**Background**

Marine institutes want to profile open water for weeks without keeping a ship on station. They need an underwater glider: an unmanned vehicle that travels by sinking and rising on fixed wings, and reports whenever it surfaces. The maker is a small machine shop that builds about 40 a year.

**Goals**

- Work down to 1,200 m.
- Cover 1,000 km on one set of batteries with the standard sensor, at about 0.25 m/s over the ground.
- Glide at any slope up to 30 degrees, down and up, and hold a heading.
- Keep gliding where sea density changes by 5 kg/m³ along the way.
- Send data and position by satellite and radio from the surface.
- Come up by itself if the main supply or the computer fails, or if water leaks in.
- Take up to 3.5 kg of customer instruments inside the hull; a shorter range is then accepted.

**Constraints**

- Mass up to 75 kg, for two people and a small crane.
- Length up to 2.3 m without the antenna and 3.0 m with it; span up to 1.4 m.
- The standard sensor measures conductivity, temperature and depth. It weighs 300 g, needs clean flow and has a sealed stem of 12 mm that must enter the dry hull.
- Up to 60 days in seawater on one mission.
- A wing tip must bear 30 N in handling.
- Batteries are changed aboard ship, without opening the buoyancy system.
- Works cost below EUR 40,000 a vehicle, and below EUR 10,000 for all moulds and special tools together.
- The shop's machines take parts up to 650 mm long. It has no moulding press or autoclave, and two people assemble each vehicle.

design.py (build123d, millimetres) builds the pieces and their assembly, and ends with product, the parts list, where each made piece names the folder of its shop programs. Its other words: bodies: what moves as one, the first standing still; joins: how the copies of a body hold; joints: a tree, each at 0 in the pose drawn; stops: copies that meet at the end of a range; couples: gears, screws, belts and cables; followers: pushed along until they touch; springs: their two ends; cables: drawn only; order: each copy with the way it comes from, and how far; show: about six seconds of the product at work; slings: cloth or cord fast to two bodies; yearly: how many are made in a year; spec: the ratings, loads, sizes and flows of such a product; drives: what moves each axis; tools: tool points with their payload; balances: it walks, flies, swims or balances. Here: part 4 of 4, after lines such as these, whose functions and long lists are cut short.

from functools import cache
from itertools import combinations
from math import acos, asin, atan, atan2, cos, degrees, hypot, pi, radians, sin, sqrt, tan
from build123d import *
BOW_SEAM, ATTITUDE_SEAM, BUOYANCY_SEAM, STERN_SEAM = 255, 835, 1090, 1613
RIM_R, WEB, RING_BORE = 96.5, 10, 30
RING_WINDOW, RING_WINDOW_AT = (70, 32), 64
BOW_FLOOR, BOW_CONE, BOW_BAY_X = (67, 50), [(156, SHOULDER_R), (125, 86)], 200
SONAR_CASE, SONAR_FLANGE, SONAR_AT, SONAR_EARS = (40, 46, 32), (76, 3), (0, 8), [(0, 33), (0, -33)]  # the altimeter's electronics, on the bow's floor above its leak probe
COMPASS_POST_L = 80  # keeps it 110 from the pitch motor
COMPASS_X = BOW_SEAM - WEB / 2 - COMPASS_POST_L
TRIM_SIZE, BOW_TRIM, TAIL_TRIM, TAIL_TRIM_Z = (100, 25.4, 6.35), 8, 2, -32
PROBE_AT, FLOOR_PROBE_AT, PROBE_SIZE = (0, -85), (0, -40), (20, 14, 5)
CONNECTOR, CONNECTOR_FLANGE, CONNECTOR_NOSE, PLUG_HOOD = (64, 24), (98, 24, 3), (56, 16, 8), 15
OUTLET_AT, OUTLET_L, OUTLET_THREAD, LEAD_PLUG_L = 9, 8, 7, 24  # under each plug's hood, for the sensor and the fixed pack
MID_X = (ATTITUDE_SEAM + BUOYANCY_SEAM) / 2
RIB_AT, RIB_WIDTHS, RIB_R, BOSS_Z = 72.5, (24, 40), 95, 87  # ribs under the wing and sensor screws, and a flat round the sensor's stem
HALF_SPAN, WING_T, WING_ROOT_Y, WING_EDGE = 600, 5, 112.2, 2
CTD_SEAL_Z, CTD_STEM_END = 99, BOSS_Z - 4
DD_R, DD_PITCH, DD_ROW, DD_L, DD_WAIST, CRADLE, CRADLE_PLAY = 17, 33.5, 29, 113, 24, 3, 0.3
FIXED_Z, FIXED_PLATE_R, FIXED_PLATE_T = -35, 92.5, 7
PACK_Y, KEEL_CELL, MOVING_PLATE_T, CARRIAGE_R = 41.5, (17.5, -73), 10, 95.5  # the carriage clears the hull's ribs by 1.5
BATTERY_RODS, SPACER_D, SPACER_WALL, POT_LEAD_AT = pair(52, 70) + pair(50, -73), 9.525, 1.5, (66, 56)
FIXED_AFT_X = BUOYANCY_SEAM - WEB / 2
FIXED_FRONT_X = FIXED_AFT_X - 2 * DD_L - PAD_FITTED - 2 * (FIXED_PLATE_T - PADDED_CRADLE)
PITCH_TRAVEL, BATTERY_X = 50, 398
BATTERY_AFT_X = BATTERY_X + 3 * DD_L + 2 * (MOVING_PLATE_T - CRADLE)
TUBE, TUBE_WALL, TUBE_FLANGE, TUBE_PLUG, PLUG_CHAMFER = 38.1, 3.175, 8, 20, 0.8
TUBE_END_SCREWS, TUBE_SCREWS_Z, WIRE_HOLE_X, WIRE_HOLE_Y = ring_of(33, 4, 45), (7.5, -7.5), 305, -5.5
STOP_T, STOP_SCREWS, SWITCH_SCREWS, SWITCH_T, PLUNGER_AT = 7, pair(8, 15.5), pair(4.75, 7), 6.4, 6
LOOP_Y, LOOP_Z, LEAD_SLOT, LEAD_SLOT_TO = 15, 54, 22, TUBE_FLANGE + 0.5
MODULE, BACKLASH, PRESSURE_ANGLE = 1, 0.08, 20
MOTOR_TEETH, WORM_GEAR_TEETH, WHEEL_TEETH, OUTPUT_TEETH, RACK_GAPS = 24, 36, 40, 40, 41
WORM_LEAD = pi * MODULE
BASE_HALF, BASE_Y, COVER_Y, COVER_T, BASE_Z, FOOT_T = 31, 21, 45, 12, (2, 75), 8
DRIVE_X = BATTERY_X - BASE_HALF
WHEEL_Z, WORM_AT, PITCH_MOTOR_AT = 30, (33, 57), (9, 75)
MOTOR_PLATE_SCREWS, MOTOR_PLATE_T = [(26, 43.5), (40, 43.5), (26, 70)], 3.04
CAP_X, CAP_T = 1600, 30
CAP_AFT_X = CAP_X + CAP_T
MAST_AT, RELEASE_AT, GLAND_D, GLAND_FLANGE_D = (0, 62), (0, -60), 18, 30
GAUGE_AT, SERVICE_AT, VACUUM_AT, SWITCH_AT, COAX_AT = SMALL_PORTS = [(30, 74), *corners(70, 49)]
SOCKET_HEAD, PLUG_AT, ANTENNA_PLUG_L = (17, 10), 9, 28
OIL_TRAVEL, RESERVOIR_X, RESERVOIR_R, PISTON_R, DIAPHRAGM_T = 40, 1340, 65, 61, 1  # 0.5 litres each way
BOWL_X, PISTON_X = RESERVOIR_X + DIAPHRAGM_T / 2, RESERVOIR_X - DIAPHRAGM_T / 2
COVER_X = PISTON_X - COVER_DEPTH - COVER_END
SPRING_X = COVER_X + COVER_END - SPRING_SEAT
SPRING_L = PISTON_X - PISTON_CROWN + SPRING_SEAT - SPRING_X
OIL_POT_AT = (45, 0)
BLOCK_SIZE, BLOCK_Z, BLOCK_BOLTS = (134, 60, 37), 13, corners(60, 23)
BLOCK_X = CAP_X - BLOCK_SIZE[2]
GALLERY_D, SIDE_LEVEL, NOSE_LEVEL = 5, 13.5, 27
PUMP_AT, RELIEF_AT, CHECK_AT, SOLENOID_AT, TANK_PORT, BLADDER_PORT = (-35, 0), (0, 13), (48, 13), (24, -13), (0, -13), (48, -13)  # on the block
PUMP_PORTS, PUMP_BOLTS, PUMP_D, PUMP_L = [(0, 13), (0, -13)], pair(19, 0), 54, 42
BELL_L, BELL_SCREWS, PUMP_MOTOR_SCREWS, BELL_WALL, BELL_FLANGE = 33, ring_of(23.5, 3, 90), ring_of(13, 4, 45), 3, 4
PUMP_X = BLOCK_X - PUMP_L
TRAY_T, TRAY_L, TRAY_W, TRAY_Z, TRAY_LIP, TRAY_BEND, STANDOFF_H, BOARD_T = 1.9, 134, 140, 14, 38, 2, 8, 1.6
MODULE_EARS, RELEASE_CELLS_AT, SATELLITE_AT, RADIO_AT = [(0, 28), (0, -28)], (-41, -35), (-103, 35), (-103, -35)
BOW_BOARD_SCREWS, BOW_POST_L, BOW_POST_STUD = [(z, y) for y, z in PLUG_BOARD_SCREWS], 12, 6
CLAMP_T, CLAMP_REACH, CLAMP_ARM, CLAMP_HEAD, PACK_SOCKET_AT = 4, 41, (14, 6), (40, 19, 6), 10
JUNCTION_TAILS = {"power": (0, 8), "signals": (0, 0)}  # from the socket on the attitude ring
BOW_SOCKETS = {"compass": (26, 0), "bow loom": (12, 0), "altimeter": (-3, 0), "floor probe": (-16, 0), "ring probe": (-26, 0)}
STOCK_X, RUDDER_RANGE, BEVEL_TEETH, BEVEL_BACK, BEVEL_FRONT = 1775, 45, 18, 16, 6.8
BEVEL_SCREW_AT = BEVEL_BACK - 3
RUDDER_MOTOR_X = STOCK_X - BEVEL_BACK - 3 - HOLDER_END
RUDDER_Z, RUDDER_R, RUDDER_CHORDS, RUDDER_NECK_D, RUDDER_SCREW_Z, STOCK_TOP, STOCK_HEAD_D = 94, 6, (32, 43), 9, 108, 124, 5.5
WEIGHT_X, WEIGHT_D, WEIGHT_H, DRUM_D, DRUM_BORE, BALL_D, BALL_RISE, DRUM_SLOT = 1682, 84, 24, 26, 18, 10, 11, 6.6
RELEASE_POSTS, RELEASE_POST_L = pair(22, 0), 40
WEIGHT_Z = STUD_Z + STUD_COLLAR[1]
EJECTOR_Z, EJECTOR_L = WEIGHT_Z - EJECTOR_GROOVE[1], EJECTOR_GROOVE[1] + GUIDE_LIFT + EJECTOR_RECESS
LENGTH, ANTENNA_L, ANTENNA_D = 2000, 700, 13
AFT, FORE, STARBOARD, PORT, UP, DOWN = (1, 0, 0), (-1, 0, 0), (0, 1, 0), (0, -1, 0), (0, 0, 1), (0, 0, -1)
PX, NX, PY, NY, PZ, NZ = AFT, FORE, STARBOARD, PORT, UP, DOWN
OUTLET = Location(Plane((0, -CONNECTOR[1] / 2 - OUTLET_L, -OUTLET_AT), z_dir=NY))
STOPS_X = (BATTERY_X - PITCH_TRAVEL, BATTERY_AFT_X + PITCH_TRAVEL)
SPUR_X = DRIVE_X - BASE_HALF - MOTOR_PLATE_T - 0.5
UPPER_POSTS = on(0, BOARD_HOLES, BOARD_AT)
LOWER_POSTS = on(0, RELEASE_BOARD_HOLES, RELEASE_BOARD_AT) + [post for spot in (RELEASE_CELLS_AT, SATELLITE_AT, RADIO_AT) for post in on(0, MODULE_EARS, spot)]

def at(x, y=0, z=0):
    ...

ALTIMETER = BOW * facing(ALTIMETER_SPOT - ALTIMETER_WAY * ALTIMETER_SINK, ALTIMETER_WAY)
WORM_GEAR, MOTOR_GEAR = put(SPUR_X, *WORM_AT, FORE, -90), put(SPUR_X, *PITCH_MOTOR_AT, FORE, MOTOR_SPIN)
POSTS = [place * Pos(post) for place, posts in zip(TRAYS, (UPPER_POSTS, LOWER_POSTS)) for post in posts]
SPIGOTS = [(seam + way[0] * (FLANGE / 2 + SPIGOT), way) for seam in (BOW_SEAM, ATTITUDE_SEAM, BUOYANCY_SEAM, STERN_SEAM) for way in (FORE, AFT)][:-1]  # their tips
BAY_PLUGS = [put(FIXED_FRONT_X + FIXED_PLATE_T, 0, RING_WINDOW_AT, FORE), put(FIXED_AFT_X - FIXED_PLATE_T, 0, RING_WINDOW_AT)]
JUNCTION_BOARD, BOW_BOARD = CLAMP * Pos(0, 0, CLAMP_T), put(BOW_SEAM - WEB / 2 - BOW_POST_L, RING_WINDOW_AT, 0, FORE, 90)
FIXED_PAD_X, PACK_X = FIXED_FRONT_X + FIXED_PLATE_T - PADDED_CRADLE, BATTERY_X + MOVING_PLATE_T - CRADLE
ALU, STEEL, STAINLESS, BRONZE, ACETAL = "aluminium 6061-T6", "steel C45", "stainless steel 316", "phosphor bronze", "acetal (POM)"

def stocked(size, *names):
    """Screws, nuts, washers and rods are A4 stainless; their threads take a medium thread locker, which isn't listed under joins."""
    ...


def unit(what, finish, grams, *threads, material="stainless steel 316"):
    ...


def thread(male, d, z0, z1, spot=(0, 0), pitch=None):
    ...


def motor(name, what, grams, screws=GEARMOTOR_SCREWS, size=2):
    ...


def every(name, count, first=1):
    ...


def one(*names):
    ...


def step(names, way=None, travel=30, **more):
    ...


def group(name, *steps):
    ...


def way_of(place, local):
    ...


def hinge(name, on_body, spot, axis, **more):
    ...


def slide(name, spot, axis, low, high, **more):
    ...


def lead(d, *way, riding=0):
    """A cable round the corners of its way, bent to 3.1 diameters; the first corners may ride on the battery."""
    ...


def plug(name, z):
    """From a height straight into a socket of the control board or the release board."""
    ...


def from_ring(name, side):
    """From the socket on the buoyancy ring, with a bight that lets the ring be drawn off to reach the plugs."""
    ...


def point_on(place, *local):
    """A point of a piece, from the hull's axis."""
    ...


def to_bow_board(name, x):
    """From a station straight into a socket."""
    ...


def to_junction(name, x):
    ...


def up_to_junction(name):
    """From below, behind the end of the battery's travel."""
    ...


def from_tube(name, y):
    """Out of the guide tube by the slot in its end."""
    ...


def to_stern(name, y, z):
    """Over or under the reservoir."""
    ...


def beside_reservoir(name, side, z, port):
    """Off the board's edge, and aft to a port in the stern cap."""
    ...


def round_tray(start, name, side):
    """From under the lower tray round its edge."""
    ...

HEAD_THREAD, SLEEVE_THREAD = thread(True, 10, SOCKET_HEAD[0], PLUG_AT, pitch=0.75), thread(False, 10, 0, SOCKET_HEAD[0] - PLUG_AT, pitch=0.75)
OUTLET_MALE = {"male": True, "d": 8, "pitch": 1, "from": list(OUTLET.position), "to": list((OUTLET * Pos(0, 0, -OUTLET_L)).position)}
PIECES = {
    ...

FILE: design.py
    **stocked("ISO4762 M2x8", "Motor screw"),
    **stocked("ISO4762 M2x12", "Switch screw"),
    **stocked("ISO4762 M3x10", "Pump motor screw", "Bell screw", "Stop screw"),
    **stocked("ISO4762 M3x12", "Clamp screw"),
    **stocked("ISO4762 M4x8", "Tray screw"),
    **stocked("ISO4762 M4x10", "Altimeter screw", "Compass screw", "Release screw", "Socket screw", "Plug screw"),
    **stocked("ISO4762 M4x12", "Strip screw", "Mast screw", "Seat screw", "Probe screw"),
    **stocked("ISO4762 M4x14", "Bush screw", "Foot screw", "Reservoir screw", "Bladder screw", "Guide screw"),
    **stocked("ISO4762 M5x12", "Frame screw"),
    **stocked("ISO4762 M5x25", "Anode screw"),
    **stocked("ISO4762 M6x16", "Tube end screw"),
    **stocked("ISO4762 M6x25", "Tie screw", "Tail trim screw"),
    **stocked("ISO4762 M6x40", "Pump bolt"),
    **stocked("ISO4762 M6x45", "Block bolt"),
    **stocked("ISO4762 M6x60", "Trim screw"),
    **stocked("ISO10642 M3x8", "Block screw", "Motor plate screw", "Stock gland screw", "Rudder screw"),
    **stocked("ISO10642 M3x10", "Rack screw"),
    **stocked("ISO10642 M3x20", "Wing screw", "Cover screw"),
    **stocked("ISO10642 M4x12", "Saddle screw", "Tube screw"),
    **stocked("ISO10642 M4x16", "Hood screw", "Fin screw"),
    **stocked("ISO7380 M3x6", "Board screw", "Bow board screw"),
    **stocked("ISO7380 M4x6", "CTD screw"),
    **stocked("ISO7380 M5x30", "Band bolt"),
    **stocked("ISO4026 M3x3", "Holder screw"),
    **stocked("ISO4026 M3x4", "Hub screw", "Coupling screw", "Gear screw", "Bevel screw"),
    **stocked("ISO4032 M5", "Band nut", "Anode nut"),
    **stocked("ISO4032 M6", "Battery nut", "Tail trim nut"),
    **stocked("ISO4032 M8", "Bow lock nut", "Ring nut", "Pack nut", "Piston nut"),
    **stocked("ISO4035 M16", "Gland nut", "Antenna mast nut"),
    **stocked("ISO7089 M8", "Pack washer"),
    **stocked("ISO2338 3x8", "Clock pin"),
    **stocked("ISO2338 3x10", "Tiller stop"),
    **stocked("ISO2338 3x14", "Tiller pin", "Foot pin"),
    **stocked("ISO2338 4x14", "Wheel pin"),
    **stocked("INSERT M3x4", "Block insert"),
    **stocked("STANDOFF M3x8", "Standoff"),
    **stocked("ROD M8x210", "Bow rod"),
    **stocked("ROD M6x360", "Battery rod"),
    **stocked("BEARING 626", "Worm bearing inner", "Worm bearing outer", "Stock bearing inner", "Stock bearing outer"),
    **stocked("BEARING 608", "Output bearing inner", "Output bearing outer"),
    **stocked("BEARING 688", "Wheel bearing inner", "Wheel bearing outer"),
    **{name: {"bought": f"ORING {size}"} for name, size in {
        "Hull seal": "199x3.5", "Nose seal": "11.5x1.5", "Altimeter seal": "16x2", "CTD seal": "8.5x2", "Port seal": "6x1.5", "Stud seal": "6x1.5", "Transfer seal": "7.5x1.5", "Penetrator seal": "14x2",
        "Gland seal": "21x2", "Mast seal": "26.5x2", "Seat seal": "19.5x1.5", "Stock seal": "5.7x1.5", "Release seal": "5.3x1.5", "Valve seal": "15x1.5", "Valve nose seal": "6.5x1.5"}.items()},
    **motor("Pitch motor", "DC motor 22 mm, 24 V 10 W, with planetary gearhead 128:1", 125),
    **motor("Rudder motor", "DC motor 22 mm, 24 V 3 W, with encoder and planetary gearhead 1526:1", 135),
    **motor("Release motor", "DC motor 22 mm, 12 V 3 W, with planetary gearhead 600:1", 120),
    **motor("Pump motor", "DC motor 35 mm, 24 V 90 W, with planetary gearhead 3.7:1", 460, PUMP_MOTOR_SCREWS, 3),
    "Pump": unit("axial piston pump 0.1 mL a turn, 200 bar", "steel", 560, *[thread(False, 3, 2, 10, spot) for spot in BELL_SCREWS]),
    "Pump shaft": unit("axial piston pump 0.1 mL a turn, 200 bar", "steel", 8),
    "Relief valve": unit("cartridge relief valve M14 x 1.5, set to 150 bar", "steel", 50, thread(True, 14, 0, -8, pitch=1.5)),
    "Check valve": unit("cartridge check valve M14 x 1.5, 210 bar", "steel", 30, thread(True, 14, 0, -8, pitch=1.5)),
    "Solenoid valve": unit("cartridge solenoid valve M14 x 1.5, normally closed, 24 V 8 W, 210 bar", "black plastic", 170, thread(True, 14, 0, -8, pitch=1.5)),
    "Flow regulator": unit("screw-in flow regulator M10, pressure-compensated, 1 L/min in and free out, with a screen and an O-ring under its head, 210 bar", "stainless steel", 11, thread(True, 10, 0, -12)),
    "Tank relief valve": unit("screw-in relief valve M8 with an O-ring under its head, set to 3 bar, 1.5 L/min", "stainless steel", 18, thread(True, 8, 0, -8)),
    "Gallery plug": unit("sealing screw M8 x 8, socket head with an O-ring under it, 400 bar", "stainless steel", 10, thread(True, 8, 0, -8)),
    "Tank plug": unit("sealing screw M10 x 10, socket head with an O-ring under it, 400 bar", "stainless steel", 19, thread(True, 10, 0, -10)),  # the oil is filled and bled here
    "Bush clip": {**unit("circlip DIN 471 20 x 1.2", "blackened steel", 1.3, material="spring steel"), "flexible": True},
    "Nose clip": {**unit("circlip DIN 471 14 x 1", "blackened steel", 0.7, material="spring steel"), "flexible": True},
    "Disc spring stack": unit("six disc springs DIN 2093 A 12.5 in series, 6 high when free, 670 N as drawn", "blackened steel", 3, material="spring steel"),
    "Thrust washer": unit("thrust washer 8 x 15 x 1.5, filled PTFE", "black plastic", 0.4, material="PTFE"),
    "Oil filter": unit("in-line oil filter 25 micron, M8 stud and 8 mm push-in socket", "aluminium", 35, thread(True, 8, 0, -7), material=ALU),
    "Pipe fitting": unit("push-in fitting M8 for 8 mm tube", "brass", 15, thread(True, 8, 0, -7), material="brass C360"),
    "Grommet": unit("rubber grommet, bore 9, for a 12 hole in a 3 wall", "black rubber", 0.5, material="rubber NBR"),
    "Oil pipe": unit("nylon tube 8 x 6", "white plastic", 2.5, material="PA12"),
    "Diaphragm": unit("rolling diaphragm 130 x 122, fabric-backed nitrile", "black rubber", 45, material="rubber NBR"),
    "Oil potentiometer": unit("linear potentiometer 10 k, 90 mm stroke, with a return spring", "aluminium", 45, thread(True, 10, 0, 7.5), material=ALU),
    "Oil potentiometer rod": unit("linear potentiometer 10 k, 90 mm stroke, with a return spring", "steel", 13),
    "Pitch potentiometer": unit("three-turn potentiometer 10 k, 22 mm", "blue plastic", 18, thread(True, 10, 0, -5.5, pitch=0.75), material="PBT-GF30"),
    "Pitch potentiometer shaft": unit("three-turn potentiometer 10 k, 22 mm", "steel", 3),
    "Limit switch": unit("subminiature limit switch, pin plunger, 30 V 3 A", "black plastic", 2, material="PBT-GF30"),
    "Switch plunger": unit("subminiature limit switch, pin plunger, 30 V 3 A", "red plastic", 0.1, material="PBT-GF30"),
    "Bevel gear": unit("mitre gear module 1, 18 teeth, bore 6", "steel", 9, {"male": False, "d": 3, "pitch": 0.5, "from": [0, 6, BEVEL_SCREW_AT], "to": [0, 3, BEVEL_SCREW_AT]}, material=STEEL),
    "Key": unit("parallel key DIN 6885 A 2 x 2 x 12", "steel", 0.4, material=STEEL),
    "Ball stud": unit("ball stud DIN 71803 C 10, M6", "stainless steel", 9, thread(True, 6, 0, -10)),
    "Release spacer": unit("hexagon spacer M4 x 40, stud and socket", "aluminium", 4.5, thread(True, 4, RELEASE_POST_L, RELEASE_POST_L + 7), thread(False, 4, 0, 10), material=ALU),
    "Compass spacer": unit("hexagon spacer M4 x 80, stud and socket", "aluminium", 9, thread(True, 4, COMPASS_POST_L, COMPASS_POST_L + 7), thread(False, 4, 0, 10), material=ALU),
    "Bow board spacer": unit("hexagon spacer M3 x 12, stud and socket", "aluminium", 0.8, thread(True, 3, BOW_POST_L, BOW_POST_L + BOW_POST_STUD), thread(False, 3, 0, 7), material=ALU),
    "Float bush": unit("flanged spacer bush for M4, 6 x 3.2 under a flange 9 x 1", "stainless steel", 0.8),
    "Bonding pin": unit("spring-loaded pin 2.5 x 6, tinned and knurled press-in barrel, 3 proud when free, 2 N as drawn", "brass", 0.2, material="brass C360"),
    "Moving pack": unit("lithium primary battery pack, 21 DD cells 7S3P, 27 V 90 Ah, with fuse, diodes, protection and thermistor", "blue plastic", 4550, material="PVC"),
    "Fixed pack": unit("lithium primary battery pack, 14 DD cells 7S2P, 27 V 60 Ah, with fuse, diodes, protection and thermistor", "blue plastic", 3030, material="PVC"),
    "Release battery": unit("lithium primary battery pack, 3 high-rate AA cells, 10.8 V 2 Ah, with fuse, protection and thermistor", "blue plastic", 70, material="PVC"),
    "Satellite modem": unit("Iridium modem with GPS receiver, 5 V 2 W", "aluminium", 45, material=ALU),
    "Radio modem": unit("900 MHz radio modem, 5 V 2 W", "aluminium", 35, material=ALU),
    "Compass": unit("tilt-compensated compass module, 3.3 V 0.1 W", "black plastic", 30, material="ABS"),
    "Altimeter": unit("sonar altimeter transducer 200 kHz, M12 stem, screened lead with a plug, 2000 m", "black plastic", 60, thread(True, 12, 0, -16)),
    "Altimeter electronics": unit("sonar altimeter module 200 kHz, 24 V 1 W, RS-232, potted, with a keyed socket for its transducer", "aluminium", 140, material=ALU),
    "CTD": unit("conductivity, temperature and depth sensor, 24 V 0.2 W, 2000 m", "#2b2c2e plastic", 300),
    "Power switch": unit("bulkhead rotary switch M12, two poles, turned by a hex key, 30 V 10 A, 2000 m", "stainless steel", 60, thread(True, 12, 0, -20)),
    "Coaxial socket": unit("bulkhead twin coaxial connector M12, 2000 m", "stainless steel", 55, thread(True, 12, 0, -20), HEAD_THREAD),
    "Service socket": unit("bulkhead connector M12, 4 pins, 2000 m", "stainless steel", 50, thread(True, 12, 0, -20), HEAD_THREAD),
    "Antenna plug": unit("twin coaxial plug with a locking sleeve, potted onto its lead, 2000 m", "black rubber", 12, SLEEVE_THREAD),
    "Service cap": unit("blanking cap for a bulkhead connector, 2000 m", "stainless steel", 10, SLEEVE_THREAD),
    "Ring socket": unit("rack-and-panel socket, keyed, 4 contacts of 15 A and 24 of 3 A", "black plastic", 35, material="PBT-GF30"),
    "Bay plug": unit("rack-and-panel plug for a floating mount, keyed, 4 contacts of 15 A and 24 of 3 A, hood with an M8 outlet", "black plastic", 45, OUTLET_MALE, material="PBT-GF30"),
    "Lead plug": unit("cable plug M8, keyed, 4 pins of 4 A, moulded onto its lead", "black plastic", 5, thread(False, 8, -OUTLET_THREAD, 0, pitch=1), material="PBT-GF30"),
    "Leak probe": unit("leak probe, two gold pins, 3.3 V", "green plastic", 2, material="PBT-GF30"),
    "Vacuum plug": unit("vacuum port plug M12 with a relief valve, 0.5 bar", "stainless steel", 35, thread(True, 12, 0, -20)),
    "Pressure gauge": unit("pressure sensor 160 bar, M12, 3.3 V 0.02 W", "stainless steel", 45, thread(True, 12, 0, -20)),
    "Antenna": unit("pressure-proof Iridium, GPS and radio antenna, M12 foot", "#6d6a6c plastic", 170, thread(True, 12, 0, -16), material="PA6-GF30"),
    "Anode": unit("zinc anode 36 x 13", "zinc", 85, material="zinc"),  # its seat and those of the frame posts are masked bare, which bonds it to the stern cap; the bonding pins lead on to the bow
}

BODIES = {
    "hull": one("Stern cap"),
    "pitch": [*one("Front plate", "Aft plate", "Drive base", "Drive cover", "Motor plate", "Pitch motor", "Pitch potentiometer"), *every("Slide bush", 2), *every("Bush screw", 4), *every("Moving pack", 2), *every("Battery rod", 4),
              *every("Battery nut", 4), *every("Battery spacer", 4), *every("Moving pad", 2), *every("Foot pin", 2), *every("Cover screw", 6), *every("Foot screw", 4), *every("Motor plate screw", 3), *every("Motor screw", 3), *every("Worm bearing outer", 2), *one("Output bearing outer", "Wheel bearing outer")],
    "wheel shaft": [*one("Wheel shaft", "Worm wheel", "Output gear", "Pitch potentiometer shaft"), *every("Key", 2), *every("Hub screw", 2), *one("Output bearing inner", "Wheel bearing inner")],
    "worm": [*one("Worm", "Worm gear", "Gear screw-2"), *every("Worm bearing inner", 2)],
    "pitch rotor": one("Pitch motor shaft", "Motor gear", "Gear screw-1"),
    "front switch": ["Switch plunger-1"],
    "aft switch": ["Switch plunger-2"],
    "oil piston": one("Piston", "Diaphragm", "Retainer", "Piston rod", "Piston nut", "Stud seal"),
    "oil potentiometer": one("Oil potentiometer rod"),
    "pump": [*one("Pump shaft", "Pump motor shaft", "Coupling-1"), *every("Coupling screw", 2)],
    "rudder": one("Rudder", "Rudder screw", "Stock", "Tiller pin", "Stock bearing inner", "Bevel gear-2", "Bevel screw-2"),
    "rudder rotor": one("Rudder motor shaft", "Bevel gear-1", "Bevel screw-1"),
    "release": [*one("Release wheel", "Wheel pin", "Release motor shaft", "Coupling-2"), *every("Coupling screw", 2, 3), *every("Release seal", 2)],
    "drop": one("Drop weight", "Ball stud"),
}

ORDER = [
    step("Stern cap"),
    step(every("Bonding pin", 2, 13), FORE),
    step("Hull seal-7", FORE),
    step(every("Penetrator seal", len(SMALL_PORTS)) + every("Gland seal", 2), AFT),
    step(["Power switch", "Coaxial socket", "Service socket", "Vacuum plug", "Pressure gauge", "Release gland", "Flow regulator"], AFT, 60),
    step("Service cap", AFT),
    step("Leak probe-2", FORE),
    step("Probe screw-2", FORE),
    step("Gland nut-2", FORE),
    step("Outer bladder", AFT),
    step("Bladder ring", AFT, 150),
    step(every("Bladder screw", 10), AFT, 150),
    # The weight and its stud are pushed home last, while the motor holds the wheel half a turn round; here the stud goes in with the wheel
    group("release wheel", step("Release wheel"), step("Wheel pin", PORT), step("Ball stud", UP, turn={"at": at(WEIGHT_X, *RELEASE_AT), "axis": list(AFT), "angle": 180}), step("Thrust washer", FORE, 100), step(every("Release seal", 2), FORE, 100)),
    step("@release wheel", AFT, 200),
    step("Weight guide", DOWN, 60),
    step(every("Guide screw", 2), AFT, 150),
    step("Coupling-2", FORE),
    group("release drive", step(["Release motor", "Release motor shaft"]), step("Release plate", AFT), step(every("Motor screw", 3, 7), AFT)),
    step(every("Release spacer", 2), FORE),
    step("@release drive", FORE),
    step(every("Release screw", 2), FORE, 90),
    step(every("Coupling screw", 2, 3), DOWN, 15),
    # The bearing is pressed onto the stock on the bench, by its inner ring, and then slides into the seat with it.
    group("stock", step("Stock"), step("Tiller pin", AFT), step("Bevel gear-2", DOWN), step("Bevel screw-2", PORT, 10), step(["Stock bearing inner", "Stock bearing outer"], DOWN)),
    group("stock gland", step("Stock gland"), step(every("Tiller stop", 2), DOWN), step("Stock seal-1", DOWN), step("Stock seal-2", UP), step("Seat seal", DOWN)),
    group("rudder drive", step("Motor holder"), step(["Rudder motor", "Rudder motor shaft"], FORE, 110), step(every("Motor screw", 3, 4), AFT), step("Bevel gear-1", AFT), step("Bevel screw-1", UP, 10),
          group("mast", step("Mast"), step("Mast seal", AFT)), step("@mast", FORE), step("Holder screw-1", STARBOARD, 10), step("Holder screw-2", PORT, 10)),
    group("rudder unit", step("Rudder seat"), step("@stock", UP, 60), step("@rudder drive", FORE, 130), step(every("Mast screw", 4), FORE, 80),
          step("@stock gland", UP, 60), step(every("Stock gland screw", 2), UP), step("Rudder", UP, 40), step("Rudder screw", STARBOARD), step("Fin", UP, 210), step(every("Fin screw", 4), UP),
          step("Port cheek", PORT), step("Starboard cheek", STARBOARD), step(every("Band bolt", 2), PORT, 40), step(every("Band nut", 2), STARBOARD)),
    step("@rudder unit", AFT, 200),
    step("Gland nut-1", FORE),
    group("pump drive", step(["Pump motor", "Pump motor shaft"]), step("Pump bell", AFT, 40), step(every("Pump motor screw", 4), AFT, 50), step("Coupling-1", AFT, 40), step("Coupling screw-1", DOWN)),
    *[group(f"{name.lower()} valve", step(f"{name} valve"), step(f"Valve nose seal-{k}", AFT)) for k, name in enumerate(("Relief", "Check", "Solenoid"), 1)],
    group("valve block", step("Valve block"), step(["Gallery plug-1", "Tank plug"], PORT), step(["Gallery plug-3", "Tank relief valve"], DOWN), step(["Gallery plug-2", "Gallery plug-4"], STARBOARD), step("Pipe fitting", FORE), step(every("Valve seal", 3), FORE),
          step("@check valve", FORE), step("@relief valve", FORE), step("@solenoid valve", FORE), step(every("Port seal", 2), FORE, 70), step(["Pump", "Pump shaft"], FORE, 70), step(every("Pump bolt", 2), FORE, 70),
          step("@pump drive", FORE), step(every("Bell screw", 3), FORE, 130), step("Coupling screw-2", DOWN, 40)),
    group("transfer tube", step("Transfer tube"), step("Transfer seal-1", FORE), step("Transfer seal-2", AFT)),
    step("@transfer tube", FORE),
    step("@valve block", FORE, 130),
    step(every("Block bolt", 4), FORE, 220),
    step(every("Stern rod", 4), FORE, 230),
    step("Oil pipe", FORE, 200),
    group("piston", step("Piston"), group("piston rod", step("Piston rod"), step("Stud seal", AFT)), step("@piston rod", FORE, 70), step("Diaphragm", AFT), step("Retainer", AFT), step("Piston nut", AFT)),
    group("reservoir", step("Reservoir cover"), step("Rod bush", AFT, 100), step("Bush clip", FORE), step("Piston spring", AFT, 100), step("@piston", AFT, 140), step(["Oil potentiometer", "Oil potentiometer rod"], FORE, 100), step("Reservoir bowl", AFT),
          step(every("Reservoir screw", 8), FORE, 100), step("Oil filter", AFT)),
    step("@reservoir", FORE, 420),
    step(every("Reservoir rod", 4), FORE, 230),
    group("upper tray", step("Upper tray"), step(every("Standoff", len(UPPER_POSTS)), DOWN), step("Control board", UP, 50), step(every("Board screw", len(UPPER_POSTS)), UP, 40)),
    group("lower tray", step("Lower tray"), step(every("Standoff", len(LOWER_POSTS), len(UPPER_POSTS) + 1), UP), step(["Release board", "Release battery", "Satellite modem", "Radio modem"], DOWN, 50),
          step(every("Board screw", len(LOWER_POSTS), len(UPPER_POSTS) + 1), DOWN, 40)),
    step("@upper tray", FORE, 200),
    step("@lower tray", FORE, 200),
    step(every("Tray screw", 4), FORE, 200),
    step("Buoyancy shell", FORE, 560),
    *[group(f"{name.lower()} ring", step(f"{name} ring"), step(every("Bonding pin", 2, 2 * k - 1), FORE), step(every("Bonding pin", 2, 2 * k + 1), AFT), step(f"Hull seal-{k}", FORE), step(f"Hull seal-{k + 1}", AFT))
      for name, k in (("Bow", 1), ("Attitude", 3), ("Buoyancy", 5))],
    # The tails of the attitude ring's socket are soldered into the junction board on the bench; every other lead of the forward half has a plug.
    group("wired attitude ring", step("@attitude ring"), step("Ring socket-1", AFT), step(every("Socket screw", 2), AFT),
          group("junction", step("Cable clamp"), {"put": ["Junction board-1"], "path": [[-3, 0, 0], [0, 0, -40]]}), step("@junction", FORE), step(every("Clamp screw", 4), FORE)),
    group("wired buoyancy ring", step("@buoyancy ring"), step("Ring socket-2", AFT), step(every("Socket screw", 2, 3), AFT)),
    *[group(f"fixed plate {k}", step(f"Fixed plate-{k}"), step(f"Bay plug-{k}", way), *[step(every(name, 2, 2 * k - 1), way) for name in ("Float bush", "Plug screw")]) for k, way in ((1, AFT), (2, FORE))],
    step("@wired buoyancy ring", FORE, 60),
    step("@fixed plate 2", FORE, 50),
    step(every("Energy rod", 4), FORE),
    step("Fixed pack", FORE, 280),
    step("Lead plug-2", DOWN, 12),
    step("Fixed pad", FORE, 50),
    step("@fixed plate 1", FORE, 70),
    step(every("Pack washer", 4), FORE, 50),
    step(every("Pack nut", 4), FORE, 50),
    group("sensor", step("Saddle"), step("CTD", UP), step(every("CTD screw", 2), UP), step("CTD seal", DOWN),
          group("front block", step("Front block"), step(every("Block insert", 2), DOWN)), step("@front block", FORE, 40), step(every("Block screw", 2), DOWN)),
    group("sensor shell", step("Sensor shell"), step("Clock pin", AFT), step("@sensor", UP), step(every("Saddle screw", 2), UP, 50), step("Aft block", UP, 40), step(every("Hood screw", 2), UP, 50)),
    step("@sensor shell", FORE, 280),
    {"put": ["Lead plug-1"], "path": [[0, 0, -12], [-60, 0, 0]]},  # the sensor's, by the notch in the fixed plate
    step("@wired attitude ring", FORE, 60),
    step(every("Ring nut", 4), FORE),
    group("guide", step("Guide tube"), step("Rack", FORE, 180), step(every("Rack screw", 3), STARBOARD), step("Aft tube end", AFT), step(every("Tube screw", 2, 5), STARBOARD), step(every("Tube screw", 2, 7), PORT),
          step("Stop block-2", DOWN), step(every("Stop screw", 2, 3), DOWN), step(["Limit switch-2", "Switch plunger-2"], DOWN), step(every("Switch screw", 2, 3), DOWN)),
    step("@guide", FORE),
    step(every("Tube end screw", 4), FORE, 560),
    group("aft plate", step("Aft plate"), step("Slide bush-2", FORE), step(every("Bush screw", 2, 3), FORE)),
    group("battery", step("Front plate"), step("Slide bush-1", AFT), step(every("Bush screw", 2), AFT), step(every("Moving pack", 2), AFT), step(every("Battery rod", 4), AFT, 360),
          step(every("Battery spacer", 4), AFT, 360), step(every("Moving pad", 2), AFT), step("@aft plate", AFT, 40), step(every("Battery nut", 4), AFT)),
    step("@battery", FORE, 500),
    group("wheel", step("Wheel shaft"), step("Key-2", AFT), step("Worm wheel", STARBOARD), step("Hub screw-2", UP)),
    group("cover", step("Drive cover"), step(["Wheel bearing inner", "Wheel bearing outer"], PORT)),
    group("pitch motor", step("Motor plate"), step(["Pitch motor", "Pitch motor shaft"], AFT), step(every("Motor screw", 3), FORE)),

    group("pitch drive", step("Drive base"), step(["Output bearing inner", "Output bearing outer"], STARBOARD), step("@wheel", STARBOARD, 50), step("@cover", STARBOARD), step(every("Cover screw", 6), STARBOARD),
          step("Worm", FORE, 70, lead=WORM_LEAD, at=at(DRIVE_X, *WORM_AT)), step(["Worm bearing inner-1", "Worm bearing outer-1"], FORE), step(["Worm bearing inner-2", "Worm bearing outer-2"], AFT),
          step("Key-1", AFT, 40), step("Output gear", PORT), step("Hub screw-1", UP), step("@pitch motor", FORE, 80), step(every("Motor plate screw", 3), FORE), step("Worm gear", FORE),
          step("Gear screw-2", way_of(WORM_GEAR, PY), 15), step("Motor gear", FORE), step("Gear screw-1", way_of(MOTOR_GEAR, PY), 20), step(["Pitch potentiometer", "Pitch potentiometer shaft"], STARBOARD)),
    step("Grommet-1", UP, 10),
    step("Grommet-2", DOWN, 10),
    {"put": ["@pitch drive"], "path": [[0, 0, 3], [-20, 0, 0], [0, 0, 120]]},
    step(every("Foot pin", 2), FORE, 140),
    step(every("Foot screw", 4), FORE, 140),
    step("Stop block-1", DOWN),
    step(every("Stop screw", 2), DOWN),
    step(["Limit switch-1", "Switch plunger-1"], DOWN),
    step(every("Switch screw", 2), DOWN),
    step("Front tube end", FORE),
    step(every("Tube screw", 2), STARBOARD),
    step(every("Tube screw", 2, 3), PORT),
    step("Attitude shell", FORE, 600),
    group("wired bow ring", step("@bow ring"), step("Leak probe-1", AFT), step("Probe screw-1", AFT), step(every("Bow board spacer", 4), FORE), step("Bow board", FORE), step(every("Bow board screw", 4), FORE)),
    step("@wired bow ring", FORE, 60),
    step(every("Disc spring stack", 4), FORE),
    step(every("Tie screw", 4), FORE, 50),
    step([*every("Compass spacer", 2), "Bow rod"], FORE),
    step("Compass", FORE),
    *[step(weight, FORE) for weight in every("Trim weight", BOW_TRIM)],
    step(every("Compass screw", 2) + every("Trim screw", 2), FORE, 90),
    step("Bow lock nut", FORE, 210),
    group("altimeter", step("Altimeter"), step("Altimeter seal", way_of(ALTIMETER, NZ))),
    group("nose nut", step("Nose nut"), step("Nose seal", AFT, 60)),
    group("bow", step("Bow shell"), step("@altimeter", way_of(ALTIMETER, PZ), 50), step("@nose nut", FORE, 80), step("Nose clip", AFT, 200), step("Leak probe-3", AFT, 200), step("Probe screw-3", AFT, 200),
          step("Altimeter electronics", AFT, 200), step(every("Altimeter screw", 2), AFT, 200)),
    step("@bow", FORE, 230),
    step(every("Frame post", 4), AFT, 180),
    # The antenna's lead is threaded through the mast on the bench, and its plug is potted on; fairing and tail nut then slide on over the antenna.
    group("frame", step("Frame plate"), step("Antenna mast", AFT), step("Antenna mast nut", FORE), step("Antenna", AFT), step("Anode", AFT), step("Anode screw", AFT, 40), step("Anode nut", FORE),
          *[step(weight, AFT) for weight in every("Trim weight", TAIL_TRIM, BOW_TRIM + 1)], step(every("Tail trim screw", 2), AFT, 40), step(every("Tail trim nut", 2), FORE)),
    step("@frame", AFT, 40),
    step(every("Frame screw", 4) + every("Seat screw", 2), AFT),
    step("Antenna plug", AFT, 20),
    step("Fairing", AFT, 400 + ANTENNA_L),
    step("Tail nut", AFT, 30 + ANTENNA_L),
    group("weight", step("Drop weight"), step("Ejector spring", UP)),
    step("@weight", DOWN, 40),
    *[part for k, (strip, way) in enumerate((("Root strip", STARBOARD), ("Port root strip", PORT))) for part in (step(strip, way), step(every("Strip screw", 4, 4 * k + 1), way), step(f"Wing-{k + 1}", way))],
    step(every("Wing screw", 6), DOWN, 40),
]

BOARD_TOP = TRAY_Z + STANDOFF_H + BOARD_T
MODEM_X, MODEM_Y, MODULE_Z = COVER_X + SATELLITE_AT[0], SATELLITE_AT[1], -TRAY_Z - STANDOFF_H
PORT_X, LOOP_X, MOTOR_LOOP_X = CAP_X - 4, BATTERY_AFT_X - 110, BATTERY_X + 80
PACK_TOP, BIGHT_X, BOW_BIGHT, TUBE_LEAD_Z = DD_PITCH / 2 + DD_R, COVER_X - 48, (115, 200), -3.5
RISER_X, BOW_TURN_X, COMPASS_LEAD_X = STOPS_X[1] + 6, BOW_SEAM - 43, COMPASS_X - 7
HOODS_X = (FIXED_FRONT_X + FIXED_PLATE_T + PLUG_HOOD, FIXED_AFT_X - FIXED_PLATE_T - PLUG_HOOD)
SWITCH_Z = -TUBE / 2 - STOP_T - SWITCH_T / 2
ALTIMETER_TAIL, SONAR_TOP_X = [point_on(ALTIMETER, 0, 0, z) for z in (-24, -76)], BOW_FLOOR[0] + SONAR_CASE[2]
CTD_PLUG, PACK_PLUG = [point_on(place * OUTLET, 0, 0, LEAD_PLUG_L - OUTLET_THREAD) for place in BAY_PLUGS]

# Rails
#   27 V: two moving packs and a fixed one, each behind its own diode and fuse, through one pole of the stern switch. Three branches:
#     pump, 10 A fuse      bus, 2 A resettable: the other drives and the sensors      keep-alive, 1.1 A resettable: both converters
#   3.3 V, 1 A: processor, memory card, clock, hull pressure and humidity sensor, compass, pressure gauge, potentiometers, encoder.      5 V, 2 A: modems, one at a time.
#   10.8 V, 2 A fuse: the release's own battery and board, through the switch's other pole, so that at OFF nothing moves, drops or drains.
#     Once the weight is dropped it feeds the keep-alive too, so that the glider calls in with its main supply dead.
# Loads and inputs, all on the control board but the last two; each has its cable below, and on a board only sockets that may be swapped take the same plug
#   pump motor, 4 A: MOSFET Q1 with a diode; a shunt cuts its pulses at 7 A      solenoid valve, 0.35 A: MOSFET Q2 with a diode and a resettable fuse
#   pitch motor, 0.45 A: bridge U3, limited to 0.58 A                            rudder motor, 0.06 A: bridge U4, limited to 0.09 A
#   rudder encoder: two inputs; after every reset it is homed against the tiller's stops
#   potentiometers, pressure gauge, bus voltage: analogue inputs, divided to under the 2.06 V reference      both bow leak probes: one analogue input
#   limit switches: inputs with pull-ups      compass: I2C
#   altimeter, CTD, payload (27 V, RS-232) and both modems (5 V): a serial port each, and a switch with a resettable fuse, on only while they work
#     the altimeter's port feeds its electronics in the bow, which alone drive its transducer
#   service socket: RS-232, for programs and logged data without opening the hull      release link: heartbeat and beacon supply
# release motor, 0.3 A: bridge U3 of the release board, limited to 0.43 A, stalls on its stops; armed by the first heartbeat
#   stern leak probe: input of the release board, which drops the weight by itself
# The sensor bay's plugs mate as its plates and rings are pushed home. For a battery change the bow is drawn off and unplugged at the bow board, the bow ring slips off
# the unplugged bow loom, and with the shell off the packs, drive and switches unplug at the junction board. The leads are tied to the rods; ties aren't drawn
CABLES = [
    # moving packs, each with a rolling loop between the packs, and through the clamp to its plug
    *[lead(5, (LOOP_X + 90, side * PACK_Y, PACK_TOP), (LOOP_X + 90, side * PACK_Y, 82), (LOOP_X + 45, side * LOOP_Y, 86), (LOOP_X, side * LOOP_Y, 86), (LOOP_X, side * LOOP_Y, LOOP_Z), (LOOP_X + 80, side * LOOP_Y, LOOP_Z),
           *to_junction(name, LOOP_X + 130), riding=4) for side, name in ((1, "starboard pack"), (-1, "port pack"))],
    # pitch motor and potentiometer: rolling loops, then through the guide tube
    lead(3, (DRIVE_X - BASE_HALF + 68, *PITCH_MOTOR_AT), (MOTOR_LOOP_X, *PITCH_MOTOR_AT), (MOTOR_LOOP_X, -3.5, 47), (WIRE_HOLE_X, -3.5, 47), (WIRE_HOLE_X, -3.5, 3), (WIRE_HOLE_X + 40, -3.7, 3), (WIRE_HOLE_X + 80, -3.7, TUBE_LEAD_Z),
         *from_tube("pitch motor", -3.7), riding=2),
    lead(3, (DRIVE_X, POT_LEAD_AT[0], WHEEL_Z + 11), (DRIVE_X, *POT_LEAD_AT), (PACK_X + 15, *POT_LEAD_AT), (PACK_X + 15, 38, POT_LEAD_AT[1]), (PACK_X + 15, 22, 84), (PACK_X + 15, -12, 84), (MOTOR_LOOP_X, -12, 84), (MOTOR_LOOP_X, -7, 47),
         (WIRE_HOLE_X, -7, 47), (WIRE_HOLE_X, -7, TUBE_LEAD_Z), *from_tube("pitch potentiometer", -7), riding=7),
    # limit switches
    lead(2.5, (STOPS_X[0] - 10.4, 0, SWITCH_Z), (STOPS_X[0] - 24, 0, SWITCH_Z), (WIRE_HOLE_X, -3.5, SWITCH_Z), (WIRE_HOLE_X, -3.5, TUBE_LEAD_Z), (WIRE_HOLE_X + 40, -0.5, TUBE_LEAD_Z), *from_tube("front switch", -0.5)),
    lead(2.5, (STOPS_X[1] + 10.4, 0, SWITCH_Z), *[(STOPS_X[1] + 18.5, y, z) for y, z in ((0, SWITCH_Z), (0, -46), (-46, -46), (-46, 20))], *up_to_junction("aft switch")),
    # the altimeter's transducer, to its electronics
    lead(3, *ALTIMETER_TAIL, (SONAR_TOP_X, *ALTIMETER_TAIL[1][1:])),
    # bow loom, with a plug at each end; altimeter and floor probe, with slack to draw the bow off; compass; probe behind the bow ring
    lead(4, *to_bow_board("bow loom", BOW_TURN_X)[::-1], (BOW_TURN_X, 3.5, TUBE_LEAD_Z), *from_tube("bow loom", 3.5)),
    lead(3, (SONAR_TOP_X, *SONAR_AT), (BOW_BIGHT[1], *SONAR_AT), (BOW_BIGHT[1], 26, -3), (BOW_BIGHT[0], 30, -3), *to_bow_board("altimeter", BOW_BIGHT[0])),
    lead(2, *[(x, 7.5, FLOOR_PROBE_AT[1]) for x in (BOW_FLOOR[0] + PROBE_SIZE[2], BOW_BIGHT[1])], (BOW_BIGHT[1], 26, -30), (BOW_BIGHT[0], 30, -26), *to_bow_board("floor probe", BOW_BIGHT[0])),
    lead(3, *[(COMPASS_LEAD_X, 20, z) for z in (RING_WINDOW_AT - 11, BOW_SOCKETS["compass"][0])], *to_bow_board("compass", COMPASS_LEAD_X)),
    lead(2, (BOW_SEAM + WEB / 2 + PROBE_SIZE[2], 7.5, PROBE_AT[1]), (BOW_SEAM + 25, 7.5, PROBE_AT[1]),
         *[(x, y, BOW_SOCKETS["ring probe"][0]) for x, y in ((BOW_SEAM + 25, RING_WINDOW_AT), (BOW_SEAM - 10, RING_WINDOW_AT), (BOW_SEAM - 10, 38), (BOW_TURN_X, 38))], *to_bow_board("ring probe", BOW_TURN_X)),
    # tails of the attitude ring's socket, through its window
    *[lead(7, *[point_on(JUNCTION_BOARD, *spot, z) for z in (-CLAMP_T - WEB, 0)]) for spot in JUNCTION_TAILS.values()],
    # sensor bay: power and signal looms from plug to plug; fixed pack and CTD, each with its own plug
    *[lead(7, *[(x, y, RING_WINDOW_AT) for x in HOODS_X]) for y in (12, -12)],
    lead(5, (PACK_PLUG[0], 0, FIXED_Z + DD_WAIST / 2), PACK_PLUG),
    lead(3, (MID_X + RIB_AT, 0, CTD_STEM_END), (MID_X + RIB_AT, 0, 5), (CTD_PLUG[0], 0, 5), CTD_PLUG),
    # on from the buoyancy ring to the control board
    lead(7, *from_ring("packs", -1)),
    lead(7, *from_ring("forward loom", 1)),
    # oil potentiometer, pump motor, solenoid valve
    lead(3, (COVER_X - 110, *OIL_POT_AT), (BUOYANCY_SEAM + 12, *OIL_POT_AT), (BUOYANCY_SEAM + 12, OIL_POT_AT[0], 44), *plug("oil potentiometer", 44)),
    lead(5, *to_stern("pump", -38, 77), (BOWL_X + 66, PUMP_AT[0], 77), (BOWL_X + 66, PUMP_AT[0], BLOCK_Z + 17.5)),
    lead(3.5, *to_stern("solenoid", 16, 83), (BLOCK_X - 30, SOLENOID_AT[0], 70), (BLOCK_X - 30, SOLENOID_AT[0], BLOCK_Z + SOLENOID_AT[1] + 13)),
    # stern cap: switch, service socket, pressure gauge, and rudder motor with encoder through the mast
    lead(5, *beside_reservoir("power switch", -1, 0, (SWITCH_AT[0] - 2, SWITCH_AT[1]))),
    lead(3, *beside_reservoir("service", 1, 6, SERVICE_AT)),
    lead(3, *to_stern("pressure gauge", 30, 80), (BLOCK_X, *GAUGE_AT), (PORT_X, *GAUGE_AT)),
    lead(5, *to_stern("rudder", 2, 85), (BLOCK_X - 20, *MAST_AT), (RUDDER_MOTOR_X - 72, *MAST_AT)),
    # modems: data, and coaxial leads to the stern socket and on to the antenna
    lead(3, *round_tray((MODEM_X + 15, -MODEM_Y, MODULE_Z - 16), "satellite modem", -1)),
    lead(3, *round_tray((MODEM_X + 15, MODEM_Y, MODULE_Z - 12), "radio modem", 1)),
    *[lead(2.5, (MODEM_X, -side * MODEM_Y, MODULE_Z - high), (MODEM_X, -side * MODEM_Y, low), (MODEM_X, 76 + 2 * side, low), *[(x, 88 + 2 * side, -12 - 2 * side) for x in (MODEM_X, BOWL_X + 45)],
           *[(x, COAX_AT[0] + 2 * side, COAX_AT[1]) for x in (BLOCK_X, PORT_X)]) for side, high, low in ((1, 16, -48), (-1, 12, -43))],
    lead(3, (CAP_AFT_X + PLUG_AT + ANTENNA_PLUG_L, *COAX_AT), (WEIGHT_X, *COAX_AT), (STOCK_X + 4, 58, -39), (STOCK_X + 4, 0, 0), (LENGTH - 16, 0, 0)),
    # release: the switch's second pole, battery, link, motor, stern leak probe
    lead(3, *to_stern("arming", -34, -76), (BOWL_X + 110, -40, -44), *[(x, SWITCH_AT[0] + 2.5, SWITCH_AT[1]) for x in (BLOCK_X - 10, PORT_X)]),
    lead(3, (plug("battery", 0)[0][0], -RELEASE_CELLS_AT[1], MODULE_Z - 19), (plug("battery", 0)[0][0], -RELEASE_CELLS_AT[1], -54), *plug("battery", -54)),
    lead(3, *round_tray(plug("link", 0)[1], "release link", -1)),
    lead(3, *to_stern("motor", -10, -84), (BOWL_X + 120, *RELEASE_AT), (CAP_X - RELEASE_POST_L - MOTOR_PLATE_T - 68, *RELEASE_AT)),
    lead(2, *plug("leak", -72)[::-1], (COVER_X, 7.5, -78), (COVER_X + 40, 7.5, PROBE_AT[1]), (CAP_X - PROBE_SIZE[2], 7.5, PROBE_AT[1])),
]

product = {
    "name": "Sea-Wing underwater glider",
    "yearly": 40,
    "pieces": PIECES,
    "bodies": BODIES,
    "joins": [
        ["Clock pin-1", "Sensor shell-1", "press"],
        ["Tiller pin-1", "Stock-1", "press"],
        ["Wheel pin-1", "Release wheel-1", "press"],
        *[[copy, f"{('Bow ring', 'Attitude ring', 'Buoyancy ring', 'Stern cap')[k // 4]}-1", "press"] for k, copy in enumerate(every("Bonding pin", 2 * len(SPIGOTS)))],  # in holes that are masked bare
        ["Fixed pad-1", "Fixed pack-1", "glue"],  # self-adhesive foam
        *[[f"Moving pad-{k}", f"Moving pack-{k}", "glue"] for k in (1, 2)],
        *[[copy, seat, "press"] for name, seat in (("Tiller stop", "Stock gland-1"), ("Foot pin", "Drive base-1")) for copy in every(name, 2)],
        *[[insert, "Front block-1", "press"] for insert in every("Block insert", 2)],  # knurled and melted in
        *[[post, "Upper tray-1" if k < len(UPPER_POSTS) else "Lower tray-1", "press"] for k, post in enumerate(every("Standoff", len(POSTS)))],  # self-clinching
        *[[f"{shaft} bearing inner-{k}", copy, "press"] for shaft, copy, count in (("Worm", "Worm-1", 2), ("Output", "Wheel shaft-1", 1), ("Wheel", "Wheel shaft-1", 1), ("Stock", "Stock-1", 1)) for k in range(1, count + 1)],
    ],
    "joints": [
        slide("pitch", at(BATTERY_X), AFT, -PITCH_TRAVEL, PITCH_TRAVEL),
        hinge("wheel shaft", "pitch", at(DRIVE_X, WORM_AT[0], WHEEL_Z), STARBOARD),
        hinge("worm", "pitch", at(DRIVE_X, *WORM_AT), AFT),
        hinge("pitch rotor", "pitch", at(SPUR_X, *PITCH_MOTOR_AT), AFT),
        slide("front switch", at(STOPS_X[0], -PLUNGER_AT, -TUBE / 2 - STOP_T - SWITCH_T / 2), FORE, 0, 1.3),
        slide("aft switch", at(STOPS_X[1], PLUNGER_AT, -TUBE / 2 - STOP_T - SWITCH_T / 2), AFT, 0, 1.3),
        slide("oil piston", at(RESERVOIR_X), AFT, -OIL_TRAVEL, OIL_TRAVEL, holds_by="load"),  # the oil, shut in by the check and solenoid valves
        slide("oil potentiometer", at(COVER_X, *OIL_POT_AT), AFT, -OIL_TRAVEL, OIL_TRAVEL),
        hinge("pump", "hull", at(PUMP_X, PUMP_AT[0], BLOCK_Z), AFT),
        hinge("rudder", "hull", at(STOCK_X, 0, RUDDER_Z), UP, range=[-RUDDER_RANGE, RUDDER_RANGE]),
        hinge("rudder rotor", "hull", at(RUDDER_MOTOR_X, *MAST_AT), AFT),
        hinge("release", "hull", at(WEIGHT_X, *RELEASE_AT), FORE, range=[0, 180]),
        slide("drop", at(WEIGHT_X, 0, WEIGHT_Z), DOWN, 0, 60, comes_out=True, after={"release": 180}, holds_by=["Ball stud-1", "Release wheel-1"]),
    ],
    "stops": [
        {"joint": "pitch", "at": -PITCH_TRAVEL, "between": ["Front plate-1", "Stop block-1"]},
        {"joint": "pitch", "at": PITCH_TRAVEL, "between": ["Aft plate-1", "Stop block-2"]},
        {"joint": "oil piston", "at": -OIL_TRAVEL, "between": ["Piston-1", "Reservoir cover-1"]},
        {"joint": "oil piston", "at": OIL_TRAVEL, "between": ["Retainer-1", "Reservoir bowl-1"]},
        *[{"joint": "rudder", "at": side * RUDDER_RANGE, "between": ["Tiller pin-1", f"Tiller stop-{k}"]} for k, side in ((1, 1), (2, -1))],
        *[{"joint": "release", "at": angle, "between": ["Wheel pin-1", "Weight guide-1"]} for angle in (0, 180)],
    ],
    "couples": [
        {"follows": "wheel shaft", "drive": "pitch", "ratio": 360 / (pi * MODULE * OUTPUT_TEETH), "between": ["Output gear-1", "Rack-1"]},
        {"follows": "worm", "drive": "wheel shaft", "ratio": -WHEEL_TEETH, "between": ["Worm-1", "Worm wheel-1"]},
        {"follows": "pitch rotor", "drive": "worm", "ratio": -WORM_GEAR_TEETH / MOTOR_TEETH, "between": ["Motor gear-1", "Worm gear-1"]},
        {"follows": "rudder rotor", "drive": "rudder", "ratio": -1, "between": ["Bevel gear-1", "Bevel gear-2"]},
    ],
    "followers": [
        {"joint": "front switch", "between": ["Switch plunger-1", "Front plate-1"], "toward": -1},
        {"joint": "aft switch", "between": ["Switch plunger-2", "Aft plate-1"], "toward": -1},
        {"joint": "oil potentiometer", "between": ["Oil potentiometer rod-1", "Piston-1"], "toward": 1},
    ],
    "springs": [
        {"copy": "Piston spring-1", "from": ["hull", at(SPRING_X)], "to": ["oil piston", at(SPRING_X + SPRING_L)]},
        {"copy": "Ejector spring-1", "from": ["hull", at(WEIGHT_X, 0, EJECTOR_Z + EJECTOR_L)], "to": ["drop", at(WEIGHT_X, 0, EJECTOR_Z)]},  # it leaves with the weight
    ],
    "slings": [["Diaphragm-1", "hull", "oil piston"]],  # it rolls on the piston's skirt and is never taut
    "drives": [
        # 7.5 mN m x 128 x 0.59 at the gearhead, 1.5 x 0.95 in the spur pair, 40 x 0.21 in the greased worm at a friction of 0.24, on a 20 mm radius: 340 N.
        {"joint": "pitch", "by": ["Pitch motor-1", "Pitch motor shaft-1"], "rated": 300, "peak": 400, "speed": 3},
        # 0.1 N m x 3.7 x 0.8; 0.1 mL a turn at 12.1 MPa asks for 0.24 N m, and 1,850 rpm gives 3 mL/s.
        {"joint": "pump", "by": ["Pump motor-1", "Pump motor shaft-1"], "rated": 0.29, "peak": 0.5, "speed": 11100},
        # 0.06 A gives 1.6 mN m, x 1526 x 0.42.
        {"joint": "rudder", "by": ["Rudder motor-1", "Rudder motor shaft-1"], "rated": 1, "peak": 1.5, "speed": 20},
        # 4.1 mN m x 600 x 0.49; at depth the thrust washer and the seals ask for 0.5 N m, and the ball under the ejector's pull for 0.3.
        {"joint": "release", "by": ["Release motor-1", "Release motor shaft-1"], "rated": 1.2, "peak": 1.8, "speed": 60},
    ],
    # The payload goes between the fixed plates, in place of the fixed pack and of two trim plates from each end; no arm bears it
    "tools": [{"on": "Fixed plate-1", "at": at(MID_X), "payload_kg": 3.5}],
    "balances": True,  # it swims; ashore it lies in a cradle
    "cables": CABLES,
    "order": ORDER,
    "show": [
        {"move": {"oil piston": 2 - OIL_TRAVEL, "pitch": -45}, "seconds": 1.2},  # dive, with the piston short of its stop
        {"move": {"rudder": 40}, "seconds": 1},  # steer
        {"move": {"pump": 2160, "oil piston": OIL_TRAVEL, "pitch": 45, "rudder": -40}, "seconds": 2},  # pump out and climb
        {"move": {"oil piston": 0, "pitch": 0, "rudder": 0}, "seconds": 1},
        {"move": {"release": 180}, "seconds": 0.8},  # in an emergency, let the weight go
        {"move": {"drop": 60}, "seconds": 0.4},
    ],
    "spec": {
        "size": [LENGTH + ANTENNA_L, 2 * HALF_SPAN, None], "grams": 65000, "volts": 27, "ip": 68,
        "loads": [{"in": "Valve block-1", "bar": 150}, {"joint": "pitch", "newtons": 110}, {"joint": "rudder", "newton_metres": 1}],
        "flows": [
            {"of": "oil", "bar": 1, "in": at(BOWL_X + 30, 0, 20), "out": at(BLOCK_X + 4, PUMP_AT[0], BLOCK_Z + PUMP_PORTS[1][1]), "bore": 4},  # reservoir to pump; the oil is degassed under vacuum before it is filled
            # Check valve to outer bladder: 1 bar over the sea, which is 122 over the hull's inside
            {"of": "oil", "bar": 1, "in": at(BLOCK_X + SIDE_LEVEL, CHECK_AT[0], BLOCK_Z), "out": at(CAP_AFT_X + 40), "bore": 4},
        ],
    },
}
